**Kick-off: demonstration hand for dealers**

Our dealers fit arm prostheses and need to show patients a working hand before a socket exists. We want a five-finger myoelectric right hand on a battery handle, 200 a year. The same hand must later go on a patient's forearm.

**Use**
- Power, key and tripod grips, and pointing. Closing and opening are powered; the other hand may set the rest.
- Tip force: 4.4 N at each finger, 10.8 N at the thumb. Any digit closes in 1.2 s, unloaded.
- It carries 30 kg in a hook grip and 6 kg on one bent finger, and keeps its grip without power.
- A knock on the back of a finger must not load its drive.
- The wrist turns at least 150° each way, holds against 1.5 N m and stops before its cable winds up. The stops take 5 N m.

**Size and mass**
- At most 95 mm across the knuckles and 420 mm overall, to suit the dealers' case.
- 740 g complete.

**Interfaces**
- Forearm: 53 mm across, with a 47 mm lamination ring and four radial M2 screws at 90°, 17 mm behind the mouth.
- Supply 7.4 V; the drives may take 44 W. Two analogue electrode inputs.
- One charge lasts 8 hours switched on with 200 full grips. It recharges overnight by USB-C.
- The charging socket withstands 8 kV contact discharge to IEC 61000-4-2.

**Environment and service**
- Dry indoor use, handled by many people. No cable shows outside.
- A dealer can change one finger, or take the hand off its handle, with hand tools.

**Money**
- Works cost below 2,500 dollars, and no more than 15,000 dollars for tooling. Processes and suppliers are open.

The designer's answer:

## What loads the hand

Thirty kilograms is 294 N, or about 75 N on each finger. Six kilograms on one finger is the harder case. Just short of straight, 59 N at the middle finger's pad has an effective arm of 125 mm, because the middle joint is coupled to the knuckle: 59 × 125 = 7.4 N m. That must hold without current.

## Where five motors go

Separate grips need separate drives; one motor for all four fingers can't point.

| Place for a finger's motor | Result |
|---|---|
| In the first segment | Motor and bearing stack take 44 mm; the joints are 35 mm apart |
| In the forearm, with tendons | The hand no longer fits a patient's ring by itself |
| In the palm, behind each knuckle | Chosen |

The 95 mm limit leaves under 24 mm a finger. Heads 18.6 mm wide at a pitch of 21 to 21.5 mm come to about 85 mm. All four fingers share one mechanism; only the fingertips and their pads differ in length. The thumb has 46 mm between its joints, so a shorter motor lies along its own segment.

Thumb swing is set by hand. A sixth drive would add cost and mass. Two ball plungers on hardened cams hold the lateral and the opposed place.

## Holding 7.4 N m without current

A worm wheel of 6 mm radius would put 1,230 N on one or two teeth. An M4 lead screw spreads a similar load over nearly eight turns of a bronze nut. Its lead angle is 3.6° against a friction angle of 6.6°, so it locks itself and needs no brake.

- **Thrust:** 2.2 N mm × 26 × 0.81 = 46 N mm at the screw. With 35 % thread and 80 % guide efficiency it pulls 116 N.
- **Tip force, straight middle finger:** (116 N × 5.46 mm − 36 N mm for the return spring) / 125 mm = 4.8 N.
- **Closing:** 25,000 rpm / 26 × 0.7 mm = 11.2 mm/s; the stroke of 10.8 mm takes 0.96 s.
- **Static load:** 7,400 N mm / 5.5 mm = 1,340 N, or 173 MPa in the thread's 7.75 mm² core.

A thrust ball bearing leads this pull into the knuckle base; the one drawn is too small for it. A tang and slot with end play keep it off the gearhead.

## A finger that folds when knocked

The nut pulls the first segment through a drag link with an 11 mm slot. A blow from behind folds the finger, and the link slides past the nut's pin. A plain eye would drive the blow into the screw. An extension spring opens the finger with 36 N mm when straight, against 8.7 N mm of its weight. A second link crosses the first segment and curls the middle joint.

## A thumb inside one skin

The thumb's screw pushes a barrel nut in the carrier's fork. The nut's ends run in slots in the segment, so the fork's side force doesn't bend the screw. Thrust is 81 N on a 10.5 mm lever. With a 61 mm arm and 9 mm for the coupled end joint, the pad gives about 12 N. Travel of 7.9 mm at 7.8 mm/s takes 1.0 s.

The palm's skin and the thumb's sleeve are one silicone moulding, which closes the gap at the thumb's root.

## A wrist that doesn't open under a pull

The hub turns in an acetal bush. A wave spring presses two friction washers with 278 N: 2 × 278 N × 17.5 mm × 0.2 friction = 1.9 N m. If a hook load had to pass through that spring, 294 N would beat it. The spring therefore pushes the hand outward, and a pull goes through retaining ring, stop washer and rear friction washer into the collar. A keyed washer and a pin stop the turn at 175° each way.

Acting 20 mm off the axis, the hook load puts about 310 N on each of the two palm-side M3 screws, or 61 MPa.

A quick-disconnect would be handier, but the forearm's four screws and one plug already meet the brief at lower cost.

## A handle short enough for the case

A flat two-cell pack, 70 mm long and 2,200 mAh, gives 364 mm overall. Two 65 mm round cells end to end would make it 424 mm.

The day takes 8 h × 0.15 A = 1.2 Ah at rest, and 200 grips × 2 s × 5.85 A = 0.65 Ah with every motor at its limit. Two buttons on the handle drive the hand's electrode inputs. A bare USB-C socket would pass an 8 kV discharge straight into the charger's circuits. A five-line TVS array, soldered right beside it, therefore clamps its supply, CC and data lines to ground, and its shell is grounded too.

## Processes chosen for the tooling budget

There are thirteen kinds of nylon part. Injection tools at even 3,000 dollars each would cost 39,000, so these parts are printed. Only silicone gets moulds, five in all.

| Pieces | Material | Process | What it asks of the shape |
|---|---|---|---|
| Chassis, knuckle bases, first segments, finger cores, thumb bracket, carrier and segment | Aluminium 7075-T6 | Milled, pin seats reamed | Pockets with cutter radii |
| Wrist hub and collar, grip buttons | Aluminium 6061-T6 | Turned | Round bodies, few cross holes |
| Links, stop and pressure washers | Stainless spring steel 301 | Laser-cut, link eyes reamed | Flat, one thickness |
| Lead screws, swing bolt | Stainless 303 | Turned, slotted | Collar from the bar |
| Nuts | Phosphor bronze | Machined, tapped | Through thread |
| Detent cams | 100Cr6 | Milled, hardened | Flat, rounded crests |
| Wrist bush, friction washers | Acetal | Turned or cut | Plain rings |
| Tube, cap, battery cradle, gauge panel, socket holder, palm shell, back cover, tips, keys | PA12 | Powder printed | 0.2 mm play in pockets |
| Gaiter, pads | Silicone | Moulded | Stretches off its core; pads grip primed nylon |
| Two boards | FR4 | Etched, reflowed | Low parts under the covers |

Gearmotors, bearings, dowels, springs, PTFE bushes, plugs and battery are bought.

## One lead that turns

Each motor has one six-core lead to the board under the back cover. The thumb's lead has a service loop between a cable tie and a grommet. Only the supply lead turns with the wrist: 195 mm of it lies in a spiral in the tube, gripped at both ends. The hub's 13 mm bore passes the board-side plug of the hand's own supply lead.

## Assembly and a dealer's repair

Fingers are built and run in as modules, then screwed to the chassis. The wrist is fixed from inside the hub. Palm shell, thumb, gaiter, thumb tip, board and back cover follow, and the handle comes last.

To change a finger, the dealer takes off the back cover, unplugs the motor, peels back the gaiter's edge and undoes two M2 screws. The controller finds the new zero by stalling gently at the straight end.

## Check against the brief

| Target | Verdict |
|---|---|
| Grips and pointing | Met with five drives; springs open the fingers as the motors let the nuts out; thumb swing and wrist are set by hand |
| 4.4 N at a finger | To be tested: 4.8 N calculated at the straight middle finger, a thin margin on assumed friction |
| 10.8 N at the thumb | To be tested: about 12 N before the sleeve's drag |
| 1.2 s to close | Met by calculation at 7.4 V: 0.96 s fingers, 1.0 s thumb. Near the pack's lower end, 6.5 V, the thumb's 1.16 s leaves little for run-up and sleeve, and must be timed |
| 30 kg hook grip | To be tested |
| 6 kg on a bent finger | **Missed:** 1,340 N is well above the small thrust bearing's catalogue static rating. One rated above that load must replace it, in a wider housing still to be worked out; then the whole finger is to be tested |
| Grip without power | Met by calculation: 3.6° lead angle against 6.6° friction angle |
| Knock from behind | Met; the slotted link slides, with 11 mm of slot for a 10.8 mm stroke |
| Wrist 150°, 1.5 N m, 5 N m stops | Range met, 175°; friction, stops and the lead's spiral over the whole turn to be tested |
| 95 mm and 420 mm | Met: about 85 and 364 mm |
| 740 g | **Missed:** estimated 834 g, 606 for the hand and 228 for the handle. Motors and battery alone take 214 g, so I see no cheap cure: will the buyer accept 834 g, plus what stronger bearings, hinge seals, a mended sleeve and hand releases add? |
| Forearm ring | Met: 46.65 mm spigot, four M2 screws |
| 7.4 V, 44 W, electrode inputs | Inputs met. Power met at the nominal voltage: 5.85 A × 7.4 V = 43 W; **missed** on a full pack: 5.85 A × 8.4 V = 49 W. The controller must cap the drives at 5.2 A in all there |
| A day's charge | Met by calculation for a new pack: 1.85 of 2.2 Ah, if the assumed 0.15 A at rest is confirmed on the boards. A pack that has aged below 1.85 Ah must be changed |
| Overnight charge | Met by calculation: just over 2 h at 1 A, plus the taper |
| 8 kV discharge | To be tested |
| Dry indoor use, no cable outside | Cables met: all run inside tube, covers and gaiter. Dirt in the finger hinges stays open |
| Dealer's repair | Met by layout: six M2 screws, four of them the back cover's, and a plug free a finger; four and a plug free the hand |
| Cost and tooling | Not costed; served by printed nylon, one finger mechanism and a hand-set thumb. Quotes for 200 a year are needed; the five moulds may average 3,000 dollars |

Two weak spots need a change. The finger hinges are open to dirt, so seals have to be worked out. The carrier and nut press the loose sleeve from inside near the ends of their travel, so it may wear there; it needs more room or a thicker wall. A third is a hazard: switching off stops the motors but leaves a closed grip closed, even on a patient's fingers. Each digit needs a release that the other hand can work without power; how it lets go under load, but not from a knock, has to be worked out.

The model below still has the small bearings, open hinges and rubbing sleeve, and no hand releases. It can't be released until all four are settled; the mass waits for the buyer's answer.

design.py (build123d, millimetres) builds the pieces and their assembly, and ends with product, the parts list, where each made piece names the folder of its shop programs. Its other words: bodies: what moves as one, the first standing still; joins: how the copies of a body hold; joints: a tree, each at 0 in the pose drawn; stops: copies that meet at the end of a range; loops: pins that close a linkage; couples: gears, screws, belts and cables; followers: pushed along until they touch; springs: their two ends; cables: drawn only; order: each copy with the way it comes from, and how far; show: about six seconds of the product at work; stands: false if it is held, hung or bolted down; slings: cloth or cord fast to two bodies; yearly: how many are made in a year; spec: the ratings, loads, sizes and flows of such a product; drives: what moves each axis; tools: tool points with their payload. Part 1 of 4:

FILE: design.py
"""Five-finger myoelectric right hand on its battery handle.

Hand frame: x from the handle's mouth to the fingertips, y out of the palm, z toward the thumb.
Finger frames lie the same way about their hinge pins. In the thumb's frames y points away from the swing axis.
"""

import math
from bisect import bisect
from functools import cache
from itertools import accumulate

from build123d import *


# ---------------------------------------------------------------- fits
PRESS = 0.02  # a dowel's hole is reamed this much under size
RUN = 0.05  # play of a pin in a link
SIDE = 0.1  # play at each side of a fork
PRINT_PLAY = 0.2  # at each side of what goes into a printed pocket
LEAD_IN = 0.3
M2, M2_CLEAR, M2_HEAD, M2_SINK = 2, 2.2, 4.2, 4.5
M3, M3_CLEAR = 3, 3.4
TAPPING, TAPPING_PILOT, TAPPING_CLEAR = 2.2, 1.75, 2.5

# ---------------------------------------------------------------- pose
REST_TILT, REST_HEIGHT = 3.7, 37.8
WRIST_TURN, WRIST_RANGE = 4, 175
FINGERS = {  # knuckle x, y, z; roll on the palm's arch; splay; flexion as drawn; fingertip
    "index": (102.5, -3.5, 30, -8, -1.5, 72, "Fingertip"),
    "middle": (107, -5.5, 9, 0, 2, 75, "Long fingertip"),
    "ring": (107, -5.5, -12.5, 0, 3.5, 76, "Fingertip"),
    "little": (104, -5, -33.5, 9, 6.5, 72, "Short fingertip"),
}
KNUCKLE_RANGE = 90

# ---------------------------------------------------------------- screw drive, one thread and bearing for all five digits, a shorter motor for the thumb
SCREW_D, SCREW_LEAD = 4, 0.7  # M4
BEARING_D, BEARING_W, RACE_T = 10, 4, 1.2  # thrust ball bearing BA 4: it takes the grip's thrust
THRUST_WASHER_D, THRUST_WASHER_T = 8, 0.5  # the plain washer keeps the screw in when the digit opens
END_PLAY, THUMB_SHIM_T = 0.3, 0.2  # the play is wider than the stack scatters; the thumb's shim is picked to leave 0.1 of it
SCREW_COLLAR_D, SCREW_COLLAR_L, TANG_W, TANG_L, TANG_PLAY = 6.5, 1.2, 1.5, 2.5, 0.6
STACK_L = BEARING_W + SCREW_COLLAR_L + THRUST_WASHER_T + END_PLAY  # between the housing's shoulder and the gearmotor's nose
GUIDE_D, THREAD_START = 4.1, 1.5  # the screw's way through the shoulder; its thread begins this far ahead
NOSE_D, NOSE_PITCH, NOSE_L, NOSE_BORE = 11, 0.5, 3, 4.6  # M11 x 0.5
MOTOR_D, GEARHEAD_L, GEARHEAD_JOINT, ENCODER_D, ENCODER_L = 12, 12, 0.4, 8, 3
FINGER_CAN_L, THUMB_CAN_L = 20, 15  # the bare coreless motors
MOTOR_L, THUMB_MOTOR_L = (GEARHEAD_L + GEARHEAD_JOINT + can + ENCODER_L for can in (FINGER_CAN_L, THUMB_CAN_L))
MOTOR_FACE, SEAT_L = STACK_L + NOSE_L, STACK_L - 2 * NOSE_PITCH  # behind the shoulder
SCREW_TAIL = TANG_PLAY + SIDE - MOTOR_FACE
FINGER_COLLAR, THUMB_COLLAR = -BEARING_W, -THRUST_WASHER_T - END_PLAY  # a finger's screw pulls, the thumb's pushes
FINGER_RATING, THUMB_RATING = (25000, 0.0022, 0.0035), (24000, 0.0011, 0.0019)  # rpm lightly loaded; N m for the seconds of a grip, and at the limit
FINGER_AMPS, THUMB_AMPS = 1.3, 0.65  # the bridges' current limits
FINGER_GEAR, THUMB_GEAR = 26, 36
GEAR_EFFICIENCY, GUIDE_EFFICIENCY, THREAD_FRICTION = 0.81, 0.8, 0.1  # two planetary stages; nut guide and pins; greased bronze

# ---------------------------------------------------------------- finger
HINGE_D, HINGE_DIMPLE, BUSH_D, BUSH_L = 3, 1.4, 4.5, 3  # wrapped bushes bring their own oversize: seat H7, pin h6
LINK_T, LINK_PIN_D, LINK_W, EYE_R = 2, 2, 3.2, 2.2
HEAD_W, HEAD_FRONT, HEAD_BACK, HOOD_Y = 18.6, 7.5, -14, -16  # the hood is a half round
EAR_R, EAR_HEEL, EAR_BLEND, HOOD_FRONT, RIM_R = 7, 3.5, 6, 11.8, 1.2
FORK_W, FORK_BACK, FORK_ROOF, FORK_HAUNCH, FORK_R = 13.6, -8.2, -12.9, -11.2, 2.5  # the roof is an arch between two haunches
SOLE_Y, SHOULDER_X = 8.5, -29  # the face on the chassis and the bearing's shoulder
# The nut lands flat on its channel's ends: at 90 degrees, and 0.2 past a straight finger, where the controller finds zero at a quarter of the current
CHANNEL_X, CHANNEL_W, CHANNEL_FLOOR, CHANNEL_R, LINK_GAP_W = (-27.9, -9.9), 6, -3, 1.3, 3
BASE_SCREWS_X, BASE_SCREWS_Z, BASE_THREAD_L = (-11.2, -24), 4.9, 7.6  # the longest screw enters 5.4
ANCHOR_R, ANCHOR_ANGLE, ANCHOR_D, ANCHOR_L = 5.5, -38, 3, 18  # blackened; its hole goes through both ears, so that it can be driven out
EAR_HOLE, EAR_HOLE_D, EAR_HOLE_DEPTH = (-10.5, -9), 1.5, 1
LEVER_R, LEVER_ANGLE, LEVER_PIN_L = 7.6, 44, 12
DRAG_L, DRAG_W, DRAG_SLOT_W, DRAG_SLOT_L = 18.6, 4.6, 2.25, 11  # the slot is as long as the nut's stroke
NUT_L, NUT_PIN_Y, NUT_PIN_X, NUT_PIN_L, NUT_WEB = 7, 5.9, 0.5, 5.8, 2.8
NUT_R, NUT_RELIEF = 1.5, (4.2, 1.5)  # its edges clear the channel's corners, and its counterbore the thread's run-out
FINGER_SCREW_L = 18.8
PHALANX_L, HUB_R, ROOT_X = 35, 3.8, 7.9
STOP_LAND_Y = -5  # from here to the back, a straight finger's shoulders stand on the ears of its base
PHALANX_ROWS = [  # back point, palm point, half width, fullness
    (-5, -11.8, -5, 8, 9, 2.7), (6, -11.8, 6, 8, 9, 2.7), (17, -10.4, 17, 7.2, 8.7, 2.7),
    (27, -8, 27, 6.4, 7.9, 2.9), (35, -6.2, 35, 5.9, 7.3, 3.3), (42, -5.6, 42, 5.6, 6.6, 3.3)]
COWL_END, COWL_NOTCH_X, COWL_NOTCH_W = -101, 1, 5.6  # the round back that slides under the hood, and the notch in its edge
HORN_L, HORN_ANGLE, HORN_R, HOOK_HOLE = 4.6, 216, 1.8, 1.5  # the link's horn beside it carries the spring's hook
HORN_END, HORN_END_R = 8, 1.3  # its end shows between hood and cowl
HOOK_ROOM_END, HOOK_ROOM_Y, HOOK_ROOM_W, HOOK_ROOM_R = 7.7, (-10.6, -4.2), 7.6, 2  # for that hook and the last coils, under the cowl
PHALANX_EAR_R, NOTCH_X, THROAT_X = 6, 27.5, 19
LINK_SLOT_W, LINK_SLOT_ENDS, LINK_SLOT_STEP = 3.2, (3.5, 10.5), -8.8  # it ends early on the back, and later from that y on
ROOM_X, ROOM_Y, ROOM_W, ROOM_R = 10, (-6.7, 5.2), 7.4, 3.2  # the hollow for the coupling link
SPRING_EYE, TAB_R, TAB_T, TAB_BLEND = (-34.2, -10.5), 2.1, 2, 5.2  # a tab on the housing's back carries the other hook
SPRING_BED_Y, SPRING_BED_R = (-6.5, -4.5), 2.6  # from the tab to the head, the back falls away under the coils
CORE_W, CORE_R, CAP_X, TANG_END, TANG_H = 7.6, 5.8, 10, 26, 4.6
NECK_R, NECK_PALM, NECK_ANGLE, NECK_BLEND = 6, 4.3, -48, 2  # from its root on the barrel, the neck's back rises into a round
CORE_LIP_R, CORE_LIP_ANGLE, CORE_LIP_BLEND = 0.8, 175, 1.1  # a lip across the barrel narrows the gap to the first segment
LUG_R, LUG_ANGLE, LUG_PIN_L, COUPLER_L = 5.1, 40, 7, 34.7
COUPLER_BOW = [(10, -0.4), (30.5, 2.3)]  # round the knuckle pin and the middle pin
CORE_SLOT_W, CORE_SLOT_X, CORE_SLOT_FLOOR, CORE_SILL = 3.3, (-3.2, 8.4), -2.8, 2.4  # the link's pocket opens toward the palm only; it leaves over the sill
# Close wound with 4 N of initial tension, 1.26 N/mm: 9.3 N in a straight finger, over four times what the finger's weight asks,
# and 17.5 N in a fist, where the hooks see 46 % of the wire's strength
SPRING_WIRE, SPRING_D, SPRING_COILS, SPRING_HOOK, SPRING_FREE, SPRING_TENSION = 0.9, 7, 20, 6, 30, 4
SPRING_WAY_Y, SPRING_WAY_D = (-9, -7.8), 7.6
TIPS = {"Fingertip": 43, "Long fingertip": 45, "Short fingertip": 37}  # middle pin to the end
TIP_SCREW_X, TIP_SEAT_Y, NAIL_L, NAIL_DEPTH = 15, 4, 13, 0.6
PAD_START, PAD_CORNER, PAD_END_Y, RIB_START, RIB_PITCH, RIB_GAP, RIB_DEPTH = 12, 1, 0.8, 19, 2, 0.7, 0.4

# ---------------------------------------------------------------- thumb
SWING_Y, SWING_Z, THUMB_PLANE, SWING_RANGE = 18.3, 20, 76, 80
PIVOT, THUMB_RISE, THUMB_OPEN, THUMB_CLOSE = (23, 15.8), 38, 14, 26
THUMB_AXIS, THUMB_SHOULDER, THUMB_BLOCK, THUMB_SCREW_L = 10.5, 8, 7, 18.4
CARRIER_W, CHEEK_T, CHEEK_R, PIVOT_BOSS_R = 12, 2, 3, 4
BARREL_D, BARREL_X, TINE_T, TINE_TOP, SCREW_GAP = 6.5, -2, 2.2, 13.6, 4.6
TRUNNION_D, TRUNNION_L, HEEL = 2.5, 1.9, (-8.3, 13.2)  # the nut's ends run in slots in the cheeks
CARRIER_X, SCREW_GAP_Y, STOP_PIN_SEAT = (19.6, 34), 12.5, 6
HOUSING_Y, CHEEK_BEVEL = (4.2, 16.8), 3
THUMB_ANCHOR_R, THUMB_ANCHOR_ANGLE = 5.6, 30
THUMB_HINGE, THUMB_LINK_PIN = (44.7, 10.5), (45.5, -2.3)
CUFF_X, CUFF_LIP_R = 39, 0.5  # the gaiter's sleeve ends in a thin round lip
TIP_ROOT_X, CUFF_GROOVE_W, CUFF_GROOVE_DEPTH, CUFF_SQUEEZE = 37.2, 1.6, 0.6, 0.3  # a bead inside the lip is stretched over the tip's root into a groove
CHEEK_ROOM_TOP, CHEEK_ROOM_WALL = (13.9, 13.5), 0.8  # the tip's pocket for the cheeks, at its mouth and its end; the groove leaves that wall over it
HINGE_SCREW_L, LEAD_ROOM = 4, (55, 1, 12, 8.6)  # the hollow in which the motor's lead turns: end, from y, to y, width
MOTOR_LEAD_D, TIE_AT, TIE_HOLE, TIE_BAND, TIE_HEAD = 1.5, (25, 7), 2.5, (1.8, 0.8), (3.2, 2.4)  # a cable tie holds that lead under one cheek
BRACKET_X, BRACKET_W, BRACKET_FOOT, LUG_T = (16, 42), 10, 3.3, 3.5
SWING_D, SWING_THREAD, SWING_HEAD, WAVE_GAP = 4, 3, (7, 2), 0.6
SWING_PLAY, SWING_RELIEF, SWING_SLOT = 0.04, (2.3, 0.8), 1
SWING_WASHER, SWING_SHIM = (4.3, 9, 0.5), (4, 8, 0.1)  # DIN 137 B and DIN 988
STOP_R, STOP_TURN = 6, 26
DETENTS_X, DETENT_D, DETENT_L, DETENT_BALL, DETENT_TRAVEL = (23, 30.2), 6, 14, 3.5, 1  # two plungers stand in the chassis, under the carrier's nose
CAM_T, CAM_BACK = 3, 3.4  # each ball runs on a greased cam of 60 HRC, which the bolt and its flat back key in a slot of the nose
FLUTE_R, FLUTE_D, CREST_R = 6.3, 2.6, 1.2  # a ball stands between a flute's two round crests, at 36 degrees, and lifts 0.9
SENSOR_R, SENSOR_ANGLE, SENSOR_D, SENSOR_COLLAR, MAGNET_T = 7, 27, 3, 1.6, 1  # a Hall switch tells the controller that the thumb is opposed
BRACKET_SCREWS_X, BRACKET_THREAD_L = (17.8, 37.5), 6
THUMB_ROWS = [  # back point, palm point, half width, fullness
    (36.2, 49.8, 52, 29.2, 10.5, 2.7), (42.9, 55.1, 58.7, 34.4, 10.7, 2.7), (49, 58.6, 61.8, 38, 10.8, 2.7), (57, 60, 65, 40.4, 10.5, 2.6),
    (68, 60.5, 70, 41, 10, 2.6), (79, 59.6, 79, 41.4, 9.3, 2.6), (87.5, 58, 87.5, 42.7, 8.3, 2.5)]
THUMB_DOME = 8
THUMB_PAD, THUMB_PAD_ROUNDS = [(66.2, 38), (64, 44), (81, 48), (98, 55), (98, 38)], (2, 40)  # its tail is round, and its edge sweeps up to the tip
THUMB_NAIL = [(64, 62), (74.5, 58.6), (97, 55.7), (97, 62)]  # the slope at its root shows as a half moon
THUMB_RIBS, THUMB_RIB_DEPTH, PAD_HEM = (70.5, 90.5), 0.15, 2
BOOT_BALL = [  # three rings in the hand's frame, each from the back by way of the fingers' side; the first two lie on the palm
    [(29.5, 5.5, 36), (52, 7.5, 38), (62.5, 13, 28), (58, 14.5, 9), (47, 15, -0.5), (33, 17, -2.5), (19, 19, -0.5), (11, 19.5, 8), (9, 13.5, 17.5), (14, 6.5, 27.5)],
    [(30, 8, 34.5), (50.5, 10.5, 36), (57, 15.5, 27.5), (53, 19, 11.5), (45, 20, 3.5), (33, 21, 2), (20.5, 21.5, 4), (15, 21, 10), (12.5, 15.5, 18.5), (16, 9, 27.5)],
    [(30, 8.5, 38), (50, 13, 38.5), (57, 20, 31), (53.5, 27, 20), (45, 30, 15), (33, 31, 14), (21, 29.5, 15.5), (13, 25, 20), (10.5, 18, 26), (15.5, 11, 33.5)]]
BOOT_ROWS = [  # from there to the cuff, in the carrier's frame
    (6.2, 15, 54.5, 20, 14, 2.7), (4.2, 25.5, 51.3, 24, 14.2, 2.7), (19.5, 37, 54.3, 27.5, 13.4, 2.6), (32.3, 47.4, 57.4, 31.1, 12.2, 2.6), (42.9, 56.1, 60, 34.2, 11.6, 2.7)]
BOOT_WALL, BLEND_ANGLE, BLEND_SINK, BOOT_HEART = 1.2, 8, 0.1, (34, 8, 20)  # the sleeve starts just under the palm's skin, and is closed at a point inside the hand

# ---------------------------------------------------------------- palm
PALM_ROWS = [  # x, little side, thumb side, palm, back, fullness of palm and back
    (6.5, -21.5, 21.5, 21.3, -21.5, 1.9, 2.1), (13.5, -28.5, 28, 20.5, -22, 2.2, 2.4), (22, -33.5, 34, 18.5, -22.5, 2.7, 2.8),
    (32, -36.8, 37, 16.5, -22.8, 3.5, 3.3), (46, -38.6, 38, 14.5, -23, 5, 4.5), (66, -39.6, 39, 13, -22.8, 6.5, 6.2),
    (93.5, -41, 39.8, 13, -21.8, 7, 7)]
PALM_START, PALM_END, SEAM_Y = PALM_ROWS[0][0], PALM_ROWS[-1][0], 3
MOUND = (36, 22, 28, 26, 14.5)  # ball of the thumb: x, z, its radii along both, height
GAITER_WALL, SHELL_WALL, COVER_WALL, BEAD = 1.4, 1.3, 1.6, 1.2
BEAD_SQUEEZE, ACCESS_D = 0.3, 5  # the shell's rim presses the beads on cover and flange; holes over the fingers' screws
LEDGE_END, LEDGE_T = 72, 1.5  # the cover's rim is widened under the beads, as far as the knuckle bases let it
CORNER_CUT = (6.5, 5)  # where the gaiter clears the outer knuckles
THUMB_WINDOW = (13.5, 49, 13, 46, 5)  # from x, to x, from z, to z, corner
GROOVE_W, GROOVE_DEPTH = 2.2, 0.6
CUFF_SEAM, CUFF_SEAM_W, PALM_SEAM, PALM_SEAM_W, SEAM_DEPTH = (12, 4.5), 1, (61, 14), 0.5, 0.25  # the band round the wrist and the line up the palm end at these x, z
GROOVES = [  # centre lines as x, z
    [(86.5, -43), (86.5, 37)], [(79.5, -43), (79.5, 37)], [(72.5, -43), (72.5, -8)],
    [(70.6, -9), (59, -18), (44, -23.2), (26, -24)],
    [(72.5, 37), (72.5, 20), (69, 5.5), (61, -5), (50, -12.5), (36, -15.5), (19, -14.5)],
    [(65.5, 37), (65.5, 21), (62.5, 9.5), (57, 1.8), (49, -3.5), (34, -6.2), (17, -4.8)]]
CHASSIS_Y = (2, 5.5, 8.5)  # seat ribs, web, palm face
CHASSIS_EDGE = [(PALM_START, -16), (18, -17), (34, -30), (70, -35.5), (94, -36.3)]  # little side
CHASSIS_EDGE_THUMB = [(93.5, 35.6), (68, 35.4), (40, 30), (15, 23), (PALM_START, 16)]
CHASSIS_NOSE, CHASSIS_STEP = (98.2, -19, 16), 66  # under the two middle knuckles; where the ribs begin
SEAT_X = (-45, 5)  # along each finger
RELIEF_X, RELIEF_W, RELIEF_DEPTH = -22, 3, 1  # under each drag link
FOOT_X, FOOT_Y, FOOT_W, GUSSET_W = 15.5, -10, 30, 16  # the foot that is bolted on the wrist's flange
KEEL_X, KEEL_Z, SPINE_R = 30, (-1.5, 2.5), 3  # its two gussets run together into a keel between the middle motors
LEAD_WAY_W, LEAD_WAY_END = 7, 23.5  # between the gussets
PLUNGER_PAD = (40.5, 15.5, 24.5)  # under the thumb's bracket: to x, from z, to z
CHASSIS_WINDOWS = [(54.5, 22, 7, 9), (52, 10, 16, 8), (50, -24, 18, 8), (56, -10, 10, 9)]  # x, z, length, width
KEYHOLE_AT, KEYHOLE_D, KEYHOLE_SLOT = (46.5, 23), 4, 2.4  # the thumb's lead slides in from the first window, and a grommet grips it there
SHELL_SCREWS = [(63, 28.5), (63, -28), (46, -6), (26, -12)]
SHELL_RIBS = (74, 87)  # they rest on the chassis
POSTS = [(38, -17), (62, -18.7), (43.5, 19.8), (62, 19.8)]
POST_AF, POST_L, POST_STUD = 3.5, 18, 3
BOARD_X, BOARD_Z, BOARD_T, BOARD_R = (27, 70), (-22, 24), 1.2, 1
BOARD_Y = CHASSIS_Y[1] - POST_L
MOTOR_SOCKETS = {  # x, z, the way the mouth faces in the board's plane
    "index": (52.5, 21, 90), "middle": (29.8, 9.1, 180), "ring": (29.8, -16, 180), "little": (50, -19, 270), "thumb": (29.8, 19, 180)}
SUPPLY_SOCKET, SENSOR_SOCKET = (31, -3.4, 180), (37.4, 21.2, 90)
MOTOR_SOCKET_SIZE, SENSOR_SOCKET_SIZE = (5.35, 8, 3.2), (5.35, 5, 3.2)  # Molex Pico-Clasp, 6-way and 3-way
SUPPLY_SOCKET_SIZE = (6, 12.5, 2)  # Molex Pico-Lock 6-way
MODE_AT, MODE_D, MODE_SWITCH, KEY_TRAVEL = (45, 2), 10, (6, 2.5), 0.25
MODE_PLAY = 0.3  # keeps a cover that is printed short from pressing the switch

# ---------------------------------------------------------------- wrist
FLANGE_D, FLANGE_T, NECK_D = 43, 2, 37
NECK_SEAM_X, NECK_SEAM_W, NECK_SEAM_DEPTH = 2.3, 0.5, 0.25
SCALLOPS, SCALLOP_D, SCALLOP_DEPTH, SCALLOP_END = 24, 6, 0.6, 0.6  # round the neck's rear edge
JOURNAL_D, HUB_BORE, HUB_FLOOR, HUB_END = 32, 28, 2, -28
CABLE_BORE, WRIST_LEAD_D = 13, 3.6  # the supply plug passes through the bore
WRIST_SCREWS = [(y, side * z) for y, z in ((3.5, 9.5), (-6.5, 8.5)) for side in (-1, 1)]  # driven from inside the hub
WRIST_DOWELS = [(-1.5, side * 10.5) for side in (-1, 1)]
WRIST_THREAD_L, WRIST_DOWEL_D, WRIST_DOWEL_L, WRIST_DOWEL_SEAT = 7.3, 3, 8, 5
WRIST_SOCKET_X, WRIST_SOCKET_SIZE, WRIST_PLUG_SIZE, WRIST_PLUG_NOSE = -34, (16.9, 9.9, 7.4), (7.5, 9.7, 8.3), 6.5  # Molex Micro-Fit 3.0, 6-way
PLUG_SLEEVE, PLUG_SLEEVE_L = (7.5, 4.5), 6  # moulded on the plug and its lead's jacket, it keeps twist and pull off the crimps
HOLDER_L, HOLDER_WALL = 6, 1.4
SPIGOT_D, COLLAR_L, COLLAR_BORE, NECK_X = 47, 21, 35, -0.5  # 47 mm lamination ring
SPIGOT_PLAY = 0.35  # in the printed tube
WAIST_D, WAIST_X = 38, (-13.5, -8.5)
BUSH_HEAD_D, BUSH_END, BUSH_PRESS, JOURNAL_PLAY = 36.6, -20.5, 0.06, 0.14  # pressing the bush in takes up part of the play
# The wave spring lies in the collar's mouth and pushes the hand outward, so a pull goes through retaining ring, stop washer and friction washer
# into the collar and meets no spring. A push that beats the spring lands on the bush's head
WASHER_D, FRICTION_T, PRESSURE_T, STOP_WASHER_T, KEY_W, PUSH_PLAY = 39, 1, 1, 1.5, 4, 0.3
WAVE_BORE, WAVE_D, WAVE_T, WAVE_TURNS, WAVES = 37, 42.6, 0.9, 2, 3.5
WAVE_H, WAVE_FREE, WAVE_SQUEEZE = 3.3, 5.3, 0.2  # 278 N at 940 MPa: the wrist slips at 2 N m, and 0.3 of scatter or wear changes that by 15 %
RING_GROOVE, RING_T = 30.3, 1.5  # DIN 471 32 x 1.5; the spring seats it on the groove's rear wall
WRIST_STOP_R, WRIST_STOP_TURN, WRIST_STOP_L, WRIST_STOP_DEPTH = 21.3, 41, 8, 5.6  # the ring's lugs pass behind the pin's end
COLLAR_SCREW_X, BUTTON_HEAD = -17, (3.5, 1.3)
SLEEVE_D, SLEEVE_L = 5, 2  # each screw clamps a steel sleeve on the collar, and the sleeve bears in the nylon

# ---------------------------------------------------------------- handle
TUBE_D, TUBE_L, CAP_L, TUBE_BORE = 53, 157, 21, 46
DIAMONDS, DIAMOND_L, DIAMOND_H, RIM_L, MOUTH_BAND = 32, 5.4, 0.6, 2, 1.2
CAP_FLOOR, CAP_SPIGOT, CAP_SEAT, CAP_SCREW_R, NOTCH_W, RIB_W = 3, 4, 3, 22.6, 4.6, 6
BUTTON_X, BUTTON_D, BUTTON_T, BUTTON_TOP, RECESS_D, RECESS_FLOOR = -43, 14, 1.8, 25.5, 17, 22.7
BUTTON_RING_D, BUTTON_LINE_D, BUTTON_LINE_DEPTH = 21, 11.4, 0.2  # the smooth land round each recess, and the fine line inside each button's rim
BUTTON_STEM = (5.6, 2.7)  # diameter, depth under the face
BUTTON_LUG = (2, 1.6, 1.5)  # length, width, gap between the two
SWITCH_W, SWITCH_H, PLUNGER_D, PLUNGER_L, SWITCH_FLOOR = 6, 3.5, 3.5, 2.8, 18.3
LEG_GRID, LEG_SIZE, LEG_L, LEG_SLOT = (6.5, 4.5), (0.3, 0.7), 3.5, 1.6  # the switches' legs stand through the pockets' floors
PLINTH_X, PLINTH_L, PLINTH_W, PLINTH_TOP = -75, 48, 21, 28.5
PLINTH_STEP, PLINTH_STEP_DROP = 0.8, 1.8
PANEL_L, PANEL_W, PANEL_T, PANEL_LEDGE = 43, 16, 1.6, 1.3
USB_X, USB_SIZE, USB_H, USB_RECESS = 15.5, (3.2, 8.9), 6.5, (6.5, 12)  # USB-C, and the room for its plug's body
TVS_X, TVS_SIZE = 12.4, (2, 2.1, 1)  # SC-88 with its legs, between the socket and the charger's two screws
FIELD_X, FIELD_W, FIELD_DEPTH, KEY_SINK = (-19, 11), 12, 0.4, 0.5  # lamps and power key lie in a sunk field, and the key below it
LAMPS_X, LAMP_D, POWER_X, POWER_D = (8, 3.3, -1.4, -6.1), 2, -13.5, 6.5
POWER_SWITCH, POWER_PLUNGER = (2.8, 4.2, 1.4), (1.6, 0.5)  # C&K KMR2; its plunger's diameter and reach
POWER_GUIDE_D, POWER_GUIDE_L, POWER_FLANGE = 9.5, 3.4, (8.5, 0.8)  # a collar under the panel guides the key, and its flange keeps it in
CHARGER_X, CHARGER_Y, CHARGER_T, CHARGER_R = (-19.9, 19.9), (-6.4, 6.4), 1.2, 1.5  # it passes through the plinth's opening
CHARGER_DROP, CHARGER_SCREWS = FIELD_DEPTH + USB_H, [(9.4, 3.6), (9.4, -3.6), (-8.4, 3.6)]  # two screws stand beside the socket
BRIDGES, BRIDGE_T = [((6.9, 12.4), (-20, 20)), ((-10.9, -5.7), (1, 20))], 6  # printed in the tube, they carry the charger: along and across the panel
HANDLE_LEAD_D, LEAD_SQUEEZE, SADDLE_X, SADDLE_Y, SADDLE_LIP = 3, 0.4, -4.2, (0, 6), 1.2  # the charger's screws clamp the wrist's lead in a saddle
PACK_PADS, WRIST_PADS, BUTTON_PADS = (-18.2, -0.8), (-4.7, -3.2), (17.2, 5.4)  # where the leads are soldered through the charger
BUTTON_LEAD_D, CLIP_X, CLIP_W, CLIP_H, CLIP_GAP = 1.2, (-9, -6.5), 3.8, 2.2, 1  # a printed clip holds each button's lead beside its solder joints
BATTERY_SIZE, BATTERY_X, CRADLE_WALL, CRADLE_L, FOAM_T = (70, 35, 18), -102.2, 1.5, 51.8, 4
BATTERY_PLUG, BATTERY_PLUG_SEAT = (10.5, 11.8, 8.5), 6  # JST VH 3-way


# ================================================================ geometry
def polar(r, degrees):
    return Vector(r * math.cos(math.radians(degrees)), r * math.sin(math.radians(degrees)))


def bearing_of(v):
    return math.degrees(math.atan2(v.Y, v.X))


def facing(point, way):
    """A place whose z points that way."""
    return Location(Plane(origin=point, z_dir=way))


def smooth(rows, count):
    """Rows at even steps, on curves that pass through the given rows and never overshoot them."""
    steps = [max(abs(v - u) for u, v in zip(a[:5], b[:5])) for a, b in zip(rows, rows[1:])]
    rates = [[(v - u) / h for u, v in zip(a, b)] for a, b, h in zip(rows, rows[1:], steps)]
    slopes = [rates[0], *([2 * p * q / (p + q) if p * q > 0 else 0 for p, q in zip(a, b)] for a, b in zip(rates, rates[1:])), rates[-1]]
    starts, out = [0, *accumulate(steps)], []
    for i in range(count):
        s = starts[-1] * i / (count - 1)
        k = min(bisect(starts, s), len(steps)) - 1
        t, h = (s - starts[k]) / steps[k], steps[k]
        out.append([(1 + 2 * t) * (1 - t) ** 2 * a + t * (1 - t) ** 2 * h * p + t * t * (3 - 2 * t) * b + t * t * (t - 1) * h * q
                    for a, b, p, q in zip(rows[k], rows[k + 1], slopes[k], slopes[k + 1])])
    return out


def oval(turn, fullness):
    """The point of a unit superellipse in that direction: fullness 2 is a circle, 6 nearly a square."""
    c, s = math.cos(turn), math.sin(turn)
    r = (abs(c) ** fullness + abs(s) ** fullness) ** (-1 / fullness)
    return r * c, r * s


def ring_through(points):
    return Wire([Edge.make_spline(points, periodic=True, parameters=list(range(len(points) + 1)))])


def oval_ring(row, around):
    """Points round a digit's section, from its back point, palm point, half width and fullness."""
    back, palm = Vector(row[0:2]), Vector(row[2:4])
    ring = [oval(math.tau * (around // 4 + j + 0.5) / around, row[5]) for j in range(around)]
    return [(back + palm) / 2 + (back - palm) / 2 * c + Vector(0, 0, row[4] * s) for c, s in ring]


def limb(rows, wall=0.0, dome=0.0, count=14):
    """A smooth digit through such rows; with wall, what lies that far inside it."""
    rows = list(rows)
    x0, y0, x1, y1, half, fullness = rows[-1]
    for f in (0.95, 0.85, 0.7, 0.5, 0.3, 0.12) if dome else ():
        ahead, mid = dome * math.sqrt(1 - f * f), (y0 + y1) / 2
        rows.append((x0 + ahead, mid + (y0 - mid) * f, x1 + ahead, mid + (y1 - mid) * f, half * f, fullness))
    rows, sections = smooth(rows, count), []
    for k, row in enumerate(rows):
        before, after = rows[max(k - 1, 0)], rows[min(k + 1, count - 1)]
        ends = [Vector(row[0:2]), Vector(row[2:4])]
        chord = (ends[1] - ends[0]).normalized()
        for i, inward in enumerate((chord, -chord)):
            run = (Vector(after[2 * i:2 * i + 2]) - Vector(before[2 * i:2 * i + 2])).normalized()
            ends[i] += inward * wall / max(abs(run.cross(chord).Z), 0.6)
        sections.append(ring_through(oval_ring((ends[0].X, ends[0].Y, ends[1].X, ends[1].Y, row[4] - wall, row[5]), 20)))
    return Solid.make_loft(sections)


@cache
def palm_skin(wall=0.0, side=1):
    """The palm's half (side 1) or the back's half (side -1) of the hand; with wall, the room inside it, open at the seam and both ends."""
    rows, sections = smooth(PALM_ROWS, 16), []
    mound_x, mound_z, mound_l, mound_w, mound_h = MOUND
    for k, (x, low, high, palm, back, palm_n, back_n) in enumerate(rows):
        before, after = rows[max(k - 1, 0)], rows[min(k + 1, len(rows) - 1)]
        inset = wall * math.hypot(1, (after[2] - before[2]) / (after[0] - before[0]))
        seam = SEAM_Y - side * wall / 4
        height, fullness = (palm - wall - seam, palm_n) if side > 0 else (back + wall - seam, back_n)
        x += wall / 8 * ((k == len(rows) - 1) - (k == 0))
        points = []
        for j in range(25):
            c, s = oval(math.pi * (j / 24 + math.sin(math.tau * j / 24) / 12), fullness)
            z = (low + high) / 2 + ((high - low) / 2 - inset) * c
            away = ((x - mound_x) / (mound_l - wall / 2)) ** 2 + ((z - mound_z) / (mound_w - wall / 2)) ** 2
            rise = mound_h * math.exp(-1.8 * away - 1.6 * away ** 2) * (side > 0)
            points.append(Vector(x, seam + (height + rise) * s * (0 < j < 24), z))
        arch = Edge.make_spline(points, parameters=list(range(25)))
        sections.append(Wire([arch, Edge.make_line(points[-1], points[0])]))
    return Solid.make_loft(sections)


def prism(points, width, plane=Plane.XY, radius=0.0):
    """A polygon drawn out to both sides of a plane."""
    with BuildPart() as part:
        with BuildSketch(plane) as outline:
            Polygon(*points, align=None)
            if radius:
                fillet(outline.vertices(), radius)
        extrude(amount=width / 2, both=True)
    return part.part


def block(xs, ys, zs):
    return Solid.make_box(*(abs(b - a) for a, b in (xs, ys, zs)), Plane((min(xs), min(ys), min(zs))))


def rod(d, start, way, length):
    return Solid.make_cylinder(d / 2, length, Plane(origin=start, z_dir=way))


def cone(d, start, way):
    """A 90 degree countersink of that diameter."""
    return Solid.make_cone(d / 2, 0, d / 2, Plane(origin=start, z_dir=way))


def pin_seat(d, at, half, mouths=(-1, 1)):
    """A reamed hole along z through a piece that is so thick to each side, with lead-ins at its mouths."""
    x, y = tuple(at)[:2]
    return rod(d, (x, y, -half - 2), (0, 0, 1), 2 * half + 4) + [cone(d + 2 * LEAD_IN + 1, (x, y, side * (half + 0.5)), (0, 0, -side)) for side in mouths]


def turned(profile):
    """A body of revolution about x through points (x, diameter)."""
    with BuildPart() as part:
        with BuildSketch():
            Polygon(*[(x, d / 2) for x, d in profile], align=None)
        revolve(axis=Axis.X)
    return part.part


def diamond_bar(start, length):
    """A bar along -x whose skin is a relief of four-sided diamonds."""
    bands = round(2 * length / DIAMOND_L)

    def corner(i, j):
        spot = polar(TUBE_D / 2 - DIAMOND_H * ((i + j) % 2), 180 * j / DIAMONDS)
        return Vector(start - length * i / bands, spot.X, spot.Y)

    around = range(2 * DIAMONDS)
    facets = [[corner(i, j) for j in around] for i in (0, bands)]
    for i in range(bands):
        for j in around:
            cell = [corner(i, j), corner(i + 1, j), corner(i + 1, j + 1), corner(i, j + 1)]
            a, b, c, d = cell[1:] + cell[:1] if (i + j) % 2 else cell
            facets += [[a, b, d], [b, c, d]]
    return Solid(Shell([Face(Wire.make_polygon(points)) for points in facets]))


# ================================================================ linkages
ANCHOR, LEVER, LUG = polar(ANCHOR_R, ANCHOR_ANGLE), polar(LEVER_R, LEVER_ANGLE), polar(LUG_R, LUG_ANGLE)
HORN, THUMB_ANCHOR = polar(HORN_L, HORN_ANGLE), polar(THUMB_ANCHOR_R, THUMB_ANCHOR_ANGLE)
THUMB_LINK = Vector(THUMB_LINK_PIN) - THUMB_ANCHOR


def finger_linkage(flexion):
    """Middle joint angle, coupling link angle, nut pin x and drag link angle at that knuckle angle."""
    span = polar(PHALANX_L, flexion) - ANCHOR
    spread = math.degrees(math.acos((COUPLER_L ** 2 + span.length ** 2 - LUG_R ** 2) / (2 * COUPLER_L * span.length)))
    coupler = bearing_of(span) + spread
    middle = (bearing_of(polar(COUPLER_L, coupler) - span) - flexion - LUG_ANGLE) % 360
    lever = polar(LEVER_R, LEVER_ANGLE + flexion)
    drag = math.degrees(math.asin((lever.Y - NUT_PIN_Y) / DRAG_L))
    return middle, coupler, lever.X - polar(DRAG_L, drag).X, drag


def spring_line(flexion):
    """From the hole in the base's tab to the one in the link's horn, at that knuckle angle."""
    return ANCHOR + HORN.rotate(Axis.Z, finger_linkage(flexion)[1]) - SPRING_EYE


def barrel_x(flexion):
    """Where the thumb's nut stands on its screw."""
    lean = math.radians(flexion)
    return BARREL_X / math.cos(lean) - THUMB_AXIS * math.tan(lean)


def levers(nut_x, angles):
    """The nut's travel for each radian of its joint, degree by degree."""
    return [(nut_x(a) - nut_x(a + 1)) / math.radians(1) for a in angles]


FINGER_LEVERS = levers(lambda a: finger_linkage(a)[2], range(KNUCKLE_RANGE))
THUMB_LEVERS = levers(barrel_x, range(-THUMB_OPEN, THUMB_CLOSE))
LEAD_ANGLE = math.atan(SCREW_LEAD / (math.pi * (SCREW_D - 0.65 * SCREW_LEAD)))
FRICTION_ANGLE = math.atan(THREAD_FRICTION / math.cos(math.radians(30)))  # larger than the lead angle, so the screws lock themselves
DRIVE_EFFICIENCY = GEAR_EFFICIENCY * GUIDE_EFFICIENCY * math.tan(LEAD_ANGLE) / math.tan(LEAD_ANGLE + FRICTION_ANGLE)


# ================================================================ places
HAND = Pos(0, 0, REST_HEIGHT) * Rot(0, REST_TILT, 0) * Rot(0, 0, 180)
HANDLE = HAND * Rot(-WRIST_TURN, 0, 0)
SEATS = {name: Pos(x, y, z) * Rot(roll, 0, 0) * Rot(0, splay, 0) for name, (x, y, z, roll, splay, *_) in FINGERS.items()}
FLEXION = {name: row[5] for name, row in FINGERS.items()}
LINKAGE = {name: finger_linkage(angle) for name, angle in FLEXION.items()}
BASE = {name: HAND * seat for name, seat in SEATS.items()}
PHALANX = {name: BASE[name] * Rot(0, 0, FLEXION[name]) for name in FINGERS}
MIDDLE = {name: PHALANX[name] * Pos(PHALANX_L, 0) for name in FINGERS}
TIP = {name: MIDDLE[name] * Rot(0, 0, LINKAGE[name][0]) for name in FINGERS}
COUPLER = {name: BASE[name] * Pos(ANCHOR) * Rot(0, 0, LINKAGE[name][1]) for name in FINGERS}
NUT = {name: BASE[name] * Pos(LINKAGE[name][2] - NUT_PIN_X, 0) for name in FINGERS}
DRAG = {name: NUT[name] * Pos(NUT_PIN_X, NUT_PIN_Y) * Rot(0, 0, LINKAGE[name][3]) for name in FINGERS}
SWING = Pos(0, SWING_Y, SWING_Z)
THUMB_IN_HAND = SWING * Rot(THUMB_PLANE, 0, 0)
SEGMENT_IN_THUMB = Pos(*PIVOT) * Rot(0, 0, THUMB_RISE)
BRACKET, THUMB = HAND * SWING, HAND * THUMB_IN_HAND
SEGMENT = THUMB * SEGMENT_IN_THUMB
THUMB_DRIVE = Pos(THUMB_SHOULDER, THUMB_AXIS) * Rot(0, 0, 180)
DRIVE = {**{name: BASE[name] * Pos(SHOULDER_X, 0) for name in FINGERS}, "thumb": SEGMENT * THUMB_DRIVE}
BOARD_IN_HAND = Pos(0, BOARD_Y, 0) * Rot(90, 0, 0)  # the board's x and y are the hand's x and z
BOARD = HAND * BOARD_IN_HAND
SOCKET = {name: BOARD * Pos(x, z, BOARD_T) * Rot(0, 0, turn) for name, (x, z, turn) in {**MOTOR_SOCKETS, "supply": SUPPLY_SOCKET, "sensor": SENSOR_SOCKET}.items()}
MODE = BOARD * Pos(*MODE_AT, BOARD_T)
BUTTON_SIDES = [Rot(turn, 0, 0) * Pos(BUTTON_X, 0, 0) for turn in (-90, 90)]  # z points out of the tube
PANEL_SIDE = Rot(180, 0, 0) * Pos(PLINTH_X, 0, PLINTH_TOP)
PANEL = HANDLE * PANEL_SIDE
POWER = PANEL * Pos(POWER_X, 0, -CHARGER_DROP)
ALONG_X = Rot(0, 90, 0)
WRIST_STOP = Rot(WRIST_STOP_TURN + WRIST_TURN, 0, 0)

OPPOSED = THUMB_PLANE - SWING_RANGE
FLUTES = [180 - angle for angle in (THUMB_PLANE, OPPOSED)]  # where the plungers meet the carrier in its two places
CREST_CIRCLE = CARRIER_W / 2 - CREST_R
CREST = polar(CREST_CIRCLE, math.degrees(math.acos((CREST_CIRCLE ** 2 + FLUTE_R ** 2 - (FLUTE_D / 2 + CREST_R) ** 2) / (2 * CREST_CIRCLE * FLUTE_R))))
BALL_SEAT = CREST.X + math.sqrt((DETENT_BALL / 2 + CREST_R) ** 2 - CREST.Y ** 2)  # from the swing axis to a ball that stands on a flute's two crests
SENSOR, MAGNET, SWING_STOP = polar(SENSOR_R, SENSOR_ANGLE), polar(SENSOR_R, SENSOR_ANGLE - OPPOSED), polar(STOP_R, STOP_TURN)
TIED_Y, TIED_Z = TIE_AT[1] - TIE_HOLE - MOTOR_LEAD_D / 2 + SIDE, CARRIER_W / 2 + SIDE + CHEEK_T / 2  # the lead's middle in the cable tie
CHEEK_ROOM_W = CARRIER_W + 2 * (SIDE + CHEEK_T + PRINT_PLAY)
STOP_WASHER_X = -COLLAR_L - FRICTION_T
RING_X = STOP_WASHER_X - STOP_WASHER_T
PRESSURE_X = NECK_X - FRICTION_T - PRESSURE_T
WAVE_X, BUSH_FRONT = PRESSURE_X - WAVE_H, PRESSURE_X - PUSH_PLAY
WAVE_W, WAVE_MEAN = (WAVE_D - WAVE_BORE) / 2, (WAVE_D + WAVE_BORE) / 2
WAVE_RATE = 193000 * WAVE_W * WAVE_T ** 3 * WAVES ** 4 * WAVE_D / WAVE_BORE / (3.88 * WAVE_MEAN ** 3 * WAVE_TURNS)  # N/mm
SPRING_RATE = 70000 * SPRING_WIRE ** 4 / (8 * (SPRING_D - SPRING_WIRE) ** 3 * SPRING_COILS)  # N/mm
CHARGER_BACK, BOSS_FACE = -CHARGER_DROP - CHARGER_T, SWITCH_FLOOR - 1.5
SLEEVE_SEAT = (SPIGOT_D - SPIGOT_PLAY) / 2
CAP_END = -TUBE_L - CAP_L
BASE_SCREWS = {name: [(x, side * BASE_SCREWS_Z * (1 if row[2] > 0 else -1)) for x, side in zip(BASE_SCREWS_X, (-1, 1))] for name, row in FINGERS.items()}


def base_screw_heads():
    """The countersunk screws that hold the knuckle bases: where each head's face lies in the hand, and the way it looks."""
    heads = []
    for name, seat in SEATS.items():
        out = (seat * Pos(0, 1, 0)).position - seat.position
        for x, z in BASE_SCREWS[name]:
            foot = (seat * Pos(x, SOLE_Y, z)).position
            heads.append((foot + out * ((CHASSIS_Y[2] - foot.Y - abs(out.Z) * M2_SINK / 2 - SIDE) / out.Y), out))
    return heads


# ================================================================ screw drive
def drive_bore(wall):
    """The bore for screw, bearing and gearmotor, with the shoulder at x = 0 and a lead-in to the seat"""
    core = NOSE_D - NOSE_PITCH
    return turned([(wall + 1, 0), (wall + 1, GUIDE_D), (0, GUIDE_D), (0, BEARING_D + RUN), (0.15 - SEAT_L, BEARING_D + RUN), (-SEAT_L, core),
                   (-STACK_L, core), (-STACK_L, NOSE_D), (-MOTOR_FACE - 1, NOSE_D), (-MOTOR_FACE - 1, 0)])


def lead_screw(length, collar):
    """Its collar lies between thrust bearing and thrust washer, with its front face at that x"""
    rear = collar - SCREW_COLLAR_L
    with BuildPart() as screw:
        add(turned([(length, 0), (length, SCREW_D - 1), (length - 0.5, SCREW_D), (collar, SCREW_D), (collar, SCREW_COLLAR_D), (rear, SCREW_COLLAR_D),
                    (rear, SCREW_D), (SCREW_TAIL, SCREW_D), (SCREW_TAIL, 0)]))
        with Locations((SCREW_TAIL, 0, 0)):  # the slot takes the gearhead's tang, and no thrust
            Box(2 * TANG_L, TANG_W + SIDE, 2 * SCREW_D, mode=Mode.SUBTRACT)
    return screw.part


def make_finger_screw():
    return lead_screw(FINGER_SCREW_L, FINGER_COLLAR)


def make_thumb_screw():
    return lead_screw(THUMB_SCREW_L, THUMB_COLLAR)


def make_finger_nut():
    with BuildPart() as nut:
        add(block((-NUT_L / 2, NUT_L / 2), (CHANNEL_FLOOR + RUN, SOLE_Y - RUN), (RUN - CHANNEL_W / 2, CHANNEL_W / 2 - RUN)))
        fillet(nut.edges().filter_by(Axis.Y), NUT_R)
        add(block((-NUT_L, NUT_L), (NUT_WEB, 2 * SOLE_Y), (-LINK_T / 2 - SIDE, LINK_T / 2 + SIDE)), mode=Mode.SUBTRACT)
        add([rod(SCREW_D, (-NUT_L, 0, 0), (1, 0, 0), 2 * NUT_L), rod(NUT_RELIEF[0], (-NUT_L / 2, 0, 0), (1, 0, 0), NUT_RELIEF[1])], mode=Mode.SUBTRACT)
        add(pin_seat(LINK_PIN_D - PRESS, (NUT_PIN_X, NUT_PIN_Y), CHANNEL_W / 2 - RUN, [-1]), mode=Mode.SUBTRACT)
    return nut.part


def make_drag_link():
    """The nut pulls on the rear end of its slot; a blow on the finger's back folds the finger, and the link slides past the nut"""
    with BuildPart() as link:
        with BuildSketch():
            with Locations((DRAG_L / 2, 0)):
                SlotCenterToCenter(DRAG_L, DRAG_W)
            with Locations((-(LINK_PIN_D + RUN) / 2, 0)):
                SlotOverall(DRAG_SLOT_L + DRAG_SLOT_W, DRAG_SLOT_W, align=(Align.MIN, Align.CENTER), mode=Mode.SUBTRACT)
            with Locations((DRAG_L, 0)):
                Circle((LINK_PIN_D + RUN) / 2, mode=Mode.SUBTRACT)
        extrude(amount=LINK_T / 2, both=True)
    return link.part


# ================================================================ finger
def ear_outline():
    """The side of a knuckle: leaning forward to the hood, round toward the palm, and sloping to its heel."""
    heel = Vector(HEAD_BACK, EAR_HEEL)
    tangent = polar(EAR_R, bearing_of(heel) - math.degrees(math.acos(EAR_R / heel.length)))
    with BuildSketch() as ear:
        with BuildLine():
            Polyline(tangent, heel, (HEAD_BACK, HOOD_Y), (HOOD_FRONT, HOOD_Y), (HEAD_FRONT, 0))
            RadiusArc((HEAD_FRONT, 0), tangent, -EAR_R - 0.5)
        make_face()
        fillet(ear.vertices().sort_by_distance((HEAD_FRONT, 0))[0], EAR_BLEND)
    return ear.sketch


def hood_outline():
    with BuildSketch(Plane.YZ.offset(HEAD_BACK)) as hood:
        with Locations((HOOD_Y + HEAD_W / 2, 0)):
            Circle(HEAD_W / 2)
            Rectangle(SOLE_Y - HOOD_Y - HEAD_W / 2, HEAD_W, align=(Align.MIN, Align.CENTER))
    return hood.sketch


def fork_outline():
    with BuildSketch(Plane.YZ.offset(FORK_BACK)) as fork:
        with BuildLine():
            Polyline((FORK_HAUNCH, FORK_W / 2), (2 * SOLE_Y, FORK_W / 2), (2 * SOLE_Y, -FORK_W / 2), (FORK_HAUNCH, -FORK_W / 2))
            ThreePointArc((FORK_HAUNCH, -FORK_W / 2), (FORK_ROOF, 0), (FORK_HAUNCH, FORK_W / 2))
        make_face()
        fillet([v for v in fork.vertices() if v.X < 0], FORK_R)
    return fork.sketch

def knuckle_head():
    """Hood and ears before the fork is cut, with their rim rounded."""
    with BuildPart() as head:
        extrude(hood_outline(), amount=HOOD_FRONT + 1 - HEAD_BACK, dir=(1, 0, 0))
        extrude(ear_outline(), amount=HEAD_W, both=True, mode=Mode.INTERSECT)
        fillet([e for e in head.edges() if e.bounding_box().size.X > SIDE and e.bounding_box().size.Y > SIDE], RIM_R)
    return head.part


def housing_outline(rib=False):
    """The drive's housing from behind; with rib, also the ridge that the spring's tab is cut from"""
    with BuildSketch(Plane.YZ.offset(SHOULDER_X - MOTOR_FACE)) as housing:
        Circle(FORK_W / 2)
        Rectangle(SOLE_Y, FORK_W, align=(Align.MIN, Align.CENTER))
        if rib:
            Rectangle(TAB_R - SPRING_EYE[1], TAB_T, align=(Align.MAX, Align.CENTER))
            fillet([v for v in housing.vertices() if -FORK_W / 2 < v.X < 0], TAB_BLEND)
    return housing.sketch


def spring_bed():
    """What is cut off the housing's back between the tab and the head, from the side"""
    tab_front = SPRING_EYE[0] + TAB_R
    with BuildSketch() as bed:
        Polygon((tab_front, HOOD_Y), (HEAD_BACK, HOOD_Y), (HEAD_BACK, SPRING_BED_Y[1]), (tab_front, SPRING_BED_Y[0]), align=None)
        fillet([v for v in bed.vertices() if v.Y > HOOD_Y], SPRING_BED_R)
    return bed.sketch


def spring_way():
    low, high = SPRING_WAY_Y
    with BuildSketch(Plane.YZ.offset(HOOD_FRONT)) as way_through:
        with Locations(((low + high) / 2, 0)):
            SlotCenterToCenter(high - low, SPRING_WAY_D)
    return way_through.sketch


def channel_outline():
    with BuildSketch(Plane.XZ.offset(-SOLE_Y)) as channel:
        with Locations((sum(CHANNEL_X) / 2, 0)):
            RectangleRounded(CHANNEL_X[1] - CHANNEL_X[0], CHANNEL_W, CHANNEL_R)
    return channel.sketch


def make_knuckle_base():
    rear, tab_rear = SHOULDER_X - MOTOR_FACE, SPRING_EYE[0] - TAB_R
    with BuildPart() as base:
        add(knuckle_head())
        extrude(housing_outline(), amount=FORK_BACK - rear, dir=(1, 0, 0))
        extrude(Pos(tab_rear - rear, 0) * housing_outline(rib=True), amount=HEAD_BACK - tab_rear, dir=(1, 0, 0))
        extrude(spring_bed(), amount=HEAD_W, both=True, mode=Mode.SUBTRACT)
        extrude(spring_way(), amount=HOOD_FRONT - HEAD_BACK + SPRING_BED_R, dir=(-1, 0, 0), mode=Mode.SUBTRACT)
        add(rod(HOOK_HOLE, (*SPRING_EYE, -HEAD_W / 2), (0, 0, 1), HEAD_W), mode=Mode.SUBTRACT)
        extrude(fork_outline(), amount=HOOD_FRONT - FORK_BACK, dir=(1, 0, 0), mode=Mode.SUBTRACT)
        extrude(channel_outline(), amount=SOLE_Y - CHANNEL_FLOOR, dir=(0, -1, 0), mode=Mode.SUBTRACT)
        add(block((CHANNEL_X[1], FORK_BACK), (NUT_WEB, SOLE_Y), (-LINK_GAP_W / 2, LINK_GAP_W / 2)), mode=Mode.SUBTRACT)
        add(Pos(SHOULDER_X, 0) * drive_bore(CHANNEL_X[0] - SHOULDER_X), mode=Mode.SUBTRACT)
        add([pin_seat(HINGE_D - PRESS, (0, 0), HEAD_W / 2, [-1]), pin_seat(ANCHOR_D - PRESS, ANCHOR, HEAD_W / 2, [-1])], mode=Mode.SUBTRACT)
        add([rod(EAR_HOLE_D, (*EAR_HOLE, side * HEAD_W / 2), (0, 0, -side), EAR_HOLE_DEPTH) for side in (-1, 1)], mode=Mode.SUBTRACT)
        add([rod(M2, (x, SOLE_Y, side * BASE_SCREWS_Z), (0, -1, 0), BASE_THREAD_L) for x in BASE_SCREWS_X for side in (-1, 1)], mode=Mode.SUBTRACT)
    return base.part


def phalanx_outline():
    """The first segment from the side: cowl, hub, lever and round ears."""
    with BuildSketch() as side_view:
        Polygon((-2, 0), polar(13, COWL_END), (PHALANX_L - 2, -13), (PHALANX_L, -PHALANX_EAR_R),
                (PHALANX_L, PHALANX_EAR_R), (PHALANX_L - 2, 12), (1.5, 12), (-2, 6.3), align=None)
        with BuildLine(mode=Mode.PRIVATE) as sweep_of_anchor:
            CenterArc((0, 0), ANCHOR_R, ANCHOR_ANGLE + 3, -KNUCKLE_RANGE - 10)
        SlotArc(sweep_of_anchor.wire(), 2 * (ANCHOR_R - HUB_R) + SIDE, mode=Mode.SUBTRACT)
        Circle(HUB_R)
        with Locations((PHALANX_L, 0)):
            Circle(PHALANX_EAR_R)
    return side_view.sketch


def throat_outline():
    """The opening toward the palm in which the coupling link shows."""
    with BuildSketch(Plane.XZ) as throat:
        with Locations((THROAT_X, 0)):
            SlotOverall(NOTCH_X + CORE_W - THROAT_X, CORE_W + 2 * SIDE, align=(Align.MIN, Align.CENTER))
    return throat.sketch


def hook_room():
    with BuildSketch(Plane.YZ.offset(HOOK_ROOM_END)) as room:
        with Locations((sum(HOOK_ROOM_Y) / 2, 0)):
            RectangleRounded(HOOK_ROOM_Y[1] - HOOK_ROOM_Y[0], HOOK_ROOM_W, HOOK_ROOM_R)
    return room.sketch


SHOULDER_LINE = [(HOOD_FRONT, HOOD_Y), (HEAD_FRONT + (HOOD_FRONT - HEAD_FRONT) * STOP_LAND_Y / HOOD_Y, STOP_LAND_Y), (ROOT_X, 0), (ROOT_X, 12)]


def make_first_segment():
    root_w, fork_w, (early, late) = FORK_W / 2 - SIDE, CORE_W + 2 * SIDE, LINK_SLOT_ENDS
    with BuildPart() as segment:
        add(limb(PHALANX_ROWS))
        extrude(phalanx_outline(), amount=HEAD_W, both=True, mode=Mode.INTERSECT)
        shoulder = prism([(-10, HOOD_Y), *SHOULDER_LINE, (-10, 12)], HEAD_W)
        add([Pos(0, 0, side * (root_w + HEAD_W / 2)) * shoulder for side in (-1, 1)], mode=Mode.SUBTRACT)
        with BuildSketch(Plane.YZ.offset(ROOM_X)):
            with Locations((sum(ROOM_Y) / 2, 0)):
                RectangleRounded(ROOM_Y[1] - ROOM_Y[0], ROOM_W, ROOM_R)
        extrude(amount=PHALANX_L, mode=Mode.SUBTRACT)
        add(block((NOTCH_X, 2 * PHALANX_L), (-12, 12), (-fork_w / 2, fork_w / 2)), mode=Mode.SUBTRACT)
        extrude(throat_outline(), amount=12, dir=(0, 1, 0), mode=Mode.SUBTRACT)
        add(block((-10, early), (-14, 12), (-LINK_SLOT_W / 2, LINK_SLOT_W / 2)), mode=Mode.SUBTRACT)
        with BuildSketch(Plane.YZ.offset(late)):
            with Locations((LINK_SLOT_STEP + 12, 0)):
                SlotOverall(24, LINK_SLOT_W)
        extrude(amount=-2 * late, mode=Mode.SUBTRACT)
        extrude(hook_room(), amount=2 * HOOK_ROOM_END, dir=(-1, 0, 0), mode=Mode.SUBTRACT)
        add(block((-10, COWL_NOTCH_X), (HOOD_Y, LINK_SLOT_STEP), (-COWL_NOTCH_W / 2, COWL_NOTCH_W / 2)), mode=Mode.SUBTRACT)
        add([pin_seat(BUSH_D, (0, 0), root_w), pin_seat(BUSH_D, (PHALANX_L, 0), fork_w / 2 + BUSH_L + LEAD_IN)], mode=Mode.SUBTRACT)
        add(pin_seat(LINK_PIN_D - PRESS, LEVER, root_w, [-1]), mode=Mode.SUBTRACT)
    return segment.part


NECK_ROOT = polar(CORE_R, NECK_ANGLE)


def core_outline():
    """Barrel, lip, neck and tang from the side."""
    lip = polar(CORE_R, CORE_LIP_ANGLE)
    with BuildSketch() as side_view:
        Polygon((0, 0), NECK_ROOT, (CAP_X, -NECK_R), (CAP_X, -TANG_H / 2), (TANG_END, -TANG_H / 2), (TANG_END, TANG_H / 2), (CAP_X, TANG_H / 2), (CAP_X, NECK_PALM),
                (LUG.X + 1, CORE_R), (0, CORE_R), align=None)
        Circle(CORE_R)
        with Locations(lip):
            Circle(CORE_LIP_R)
        fillet([v for v in side_view.vertices() if (Vector(v) - lip).length < CORE_LIP_R + SIDE and abs(Vector(v).length - CORE_R) < PRESS], CORE_LIP_BLEND)
        fillet(side_view.vertices().sort_by_distance(NECK_ROOT)[0], NECK_BLEND)
        fillet([v for v in side_view.vertices() if v.X > CAP_X - SIDE and abs(abs(v.Y) - TANG_H / 2) < SIDE], 1.2)
    return side_view.sketch


def neck_corners():
    """What rounding takes off the neck's back, from the tang's end."""
    with BuildSketch(Plane.YZ.offset(NECK_ROOT.X + SIDE)) as corners:
        Rectangle(NECK_R + 1, 2 * NECK_R + 2, align=(Align.MAX, Align.CENTER))
        Circle(NECK_R, mode=Mode.SUBTRACT)
    return corners.sketch


def core_pocket():
    with BuildSketch(Plane.XZ.offset(-CORE_SLOT_FLOOR)) as pocket:
        with Locations((sum(CORE_SLOT_X) / 2, 0)):
            SlotOverall(CORE_SLOT_X[1] - CORE_SLOT_X[0], CORE_SLOT_W)
    return pocket.sketch


def make_finger_core():
    with BuildPart() as core:
        extrude(core_outline(), amount=CORE_W / 2, both=True)
        extrude(neck_corners(), amount=CAP_X, dir=(1, 0, 0), mode=Mode.SUBTRACT)
        extrude(core_pocket(), amount=2 * CORE_R, dir=(0, 1, 0), mode=Mode.SUBTRACT)
        add(block((-2 * CORE_R, 0), (CORE_SILL, 2 * CORE_R), (-CORE_SLOT_W / 2, CORE_SLOT_W / 2)), mode=Mode.SUBTRACT)
        add([pin_seat(HINGE_D - PRESS, (0, 0), CORE_W / 2), pin_seat(LINK_PIN_D - PRESS, LUG, CORE_W / 2, [-1])], mode=Mode.SUBTRACT)
        add(rod(M2, (TIP_SCREW_X, TANG_H, 0), (0, -1, 0), 2 * TANG_H), mode=Mode.SUBTRACT)
    return core.part
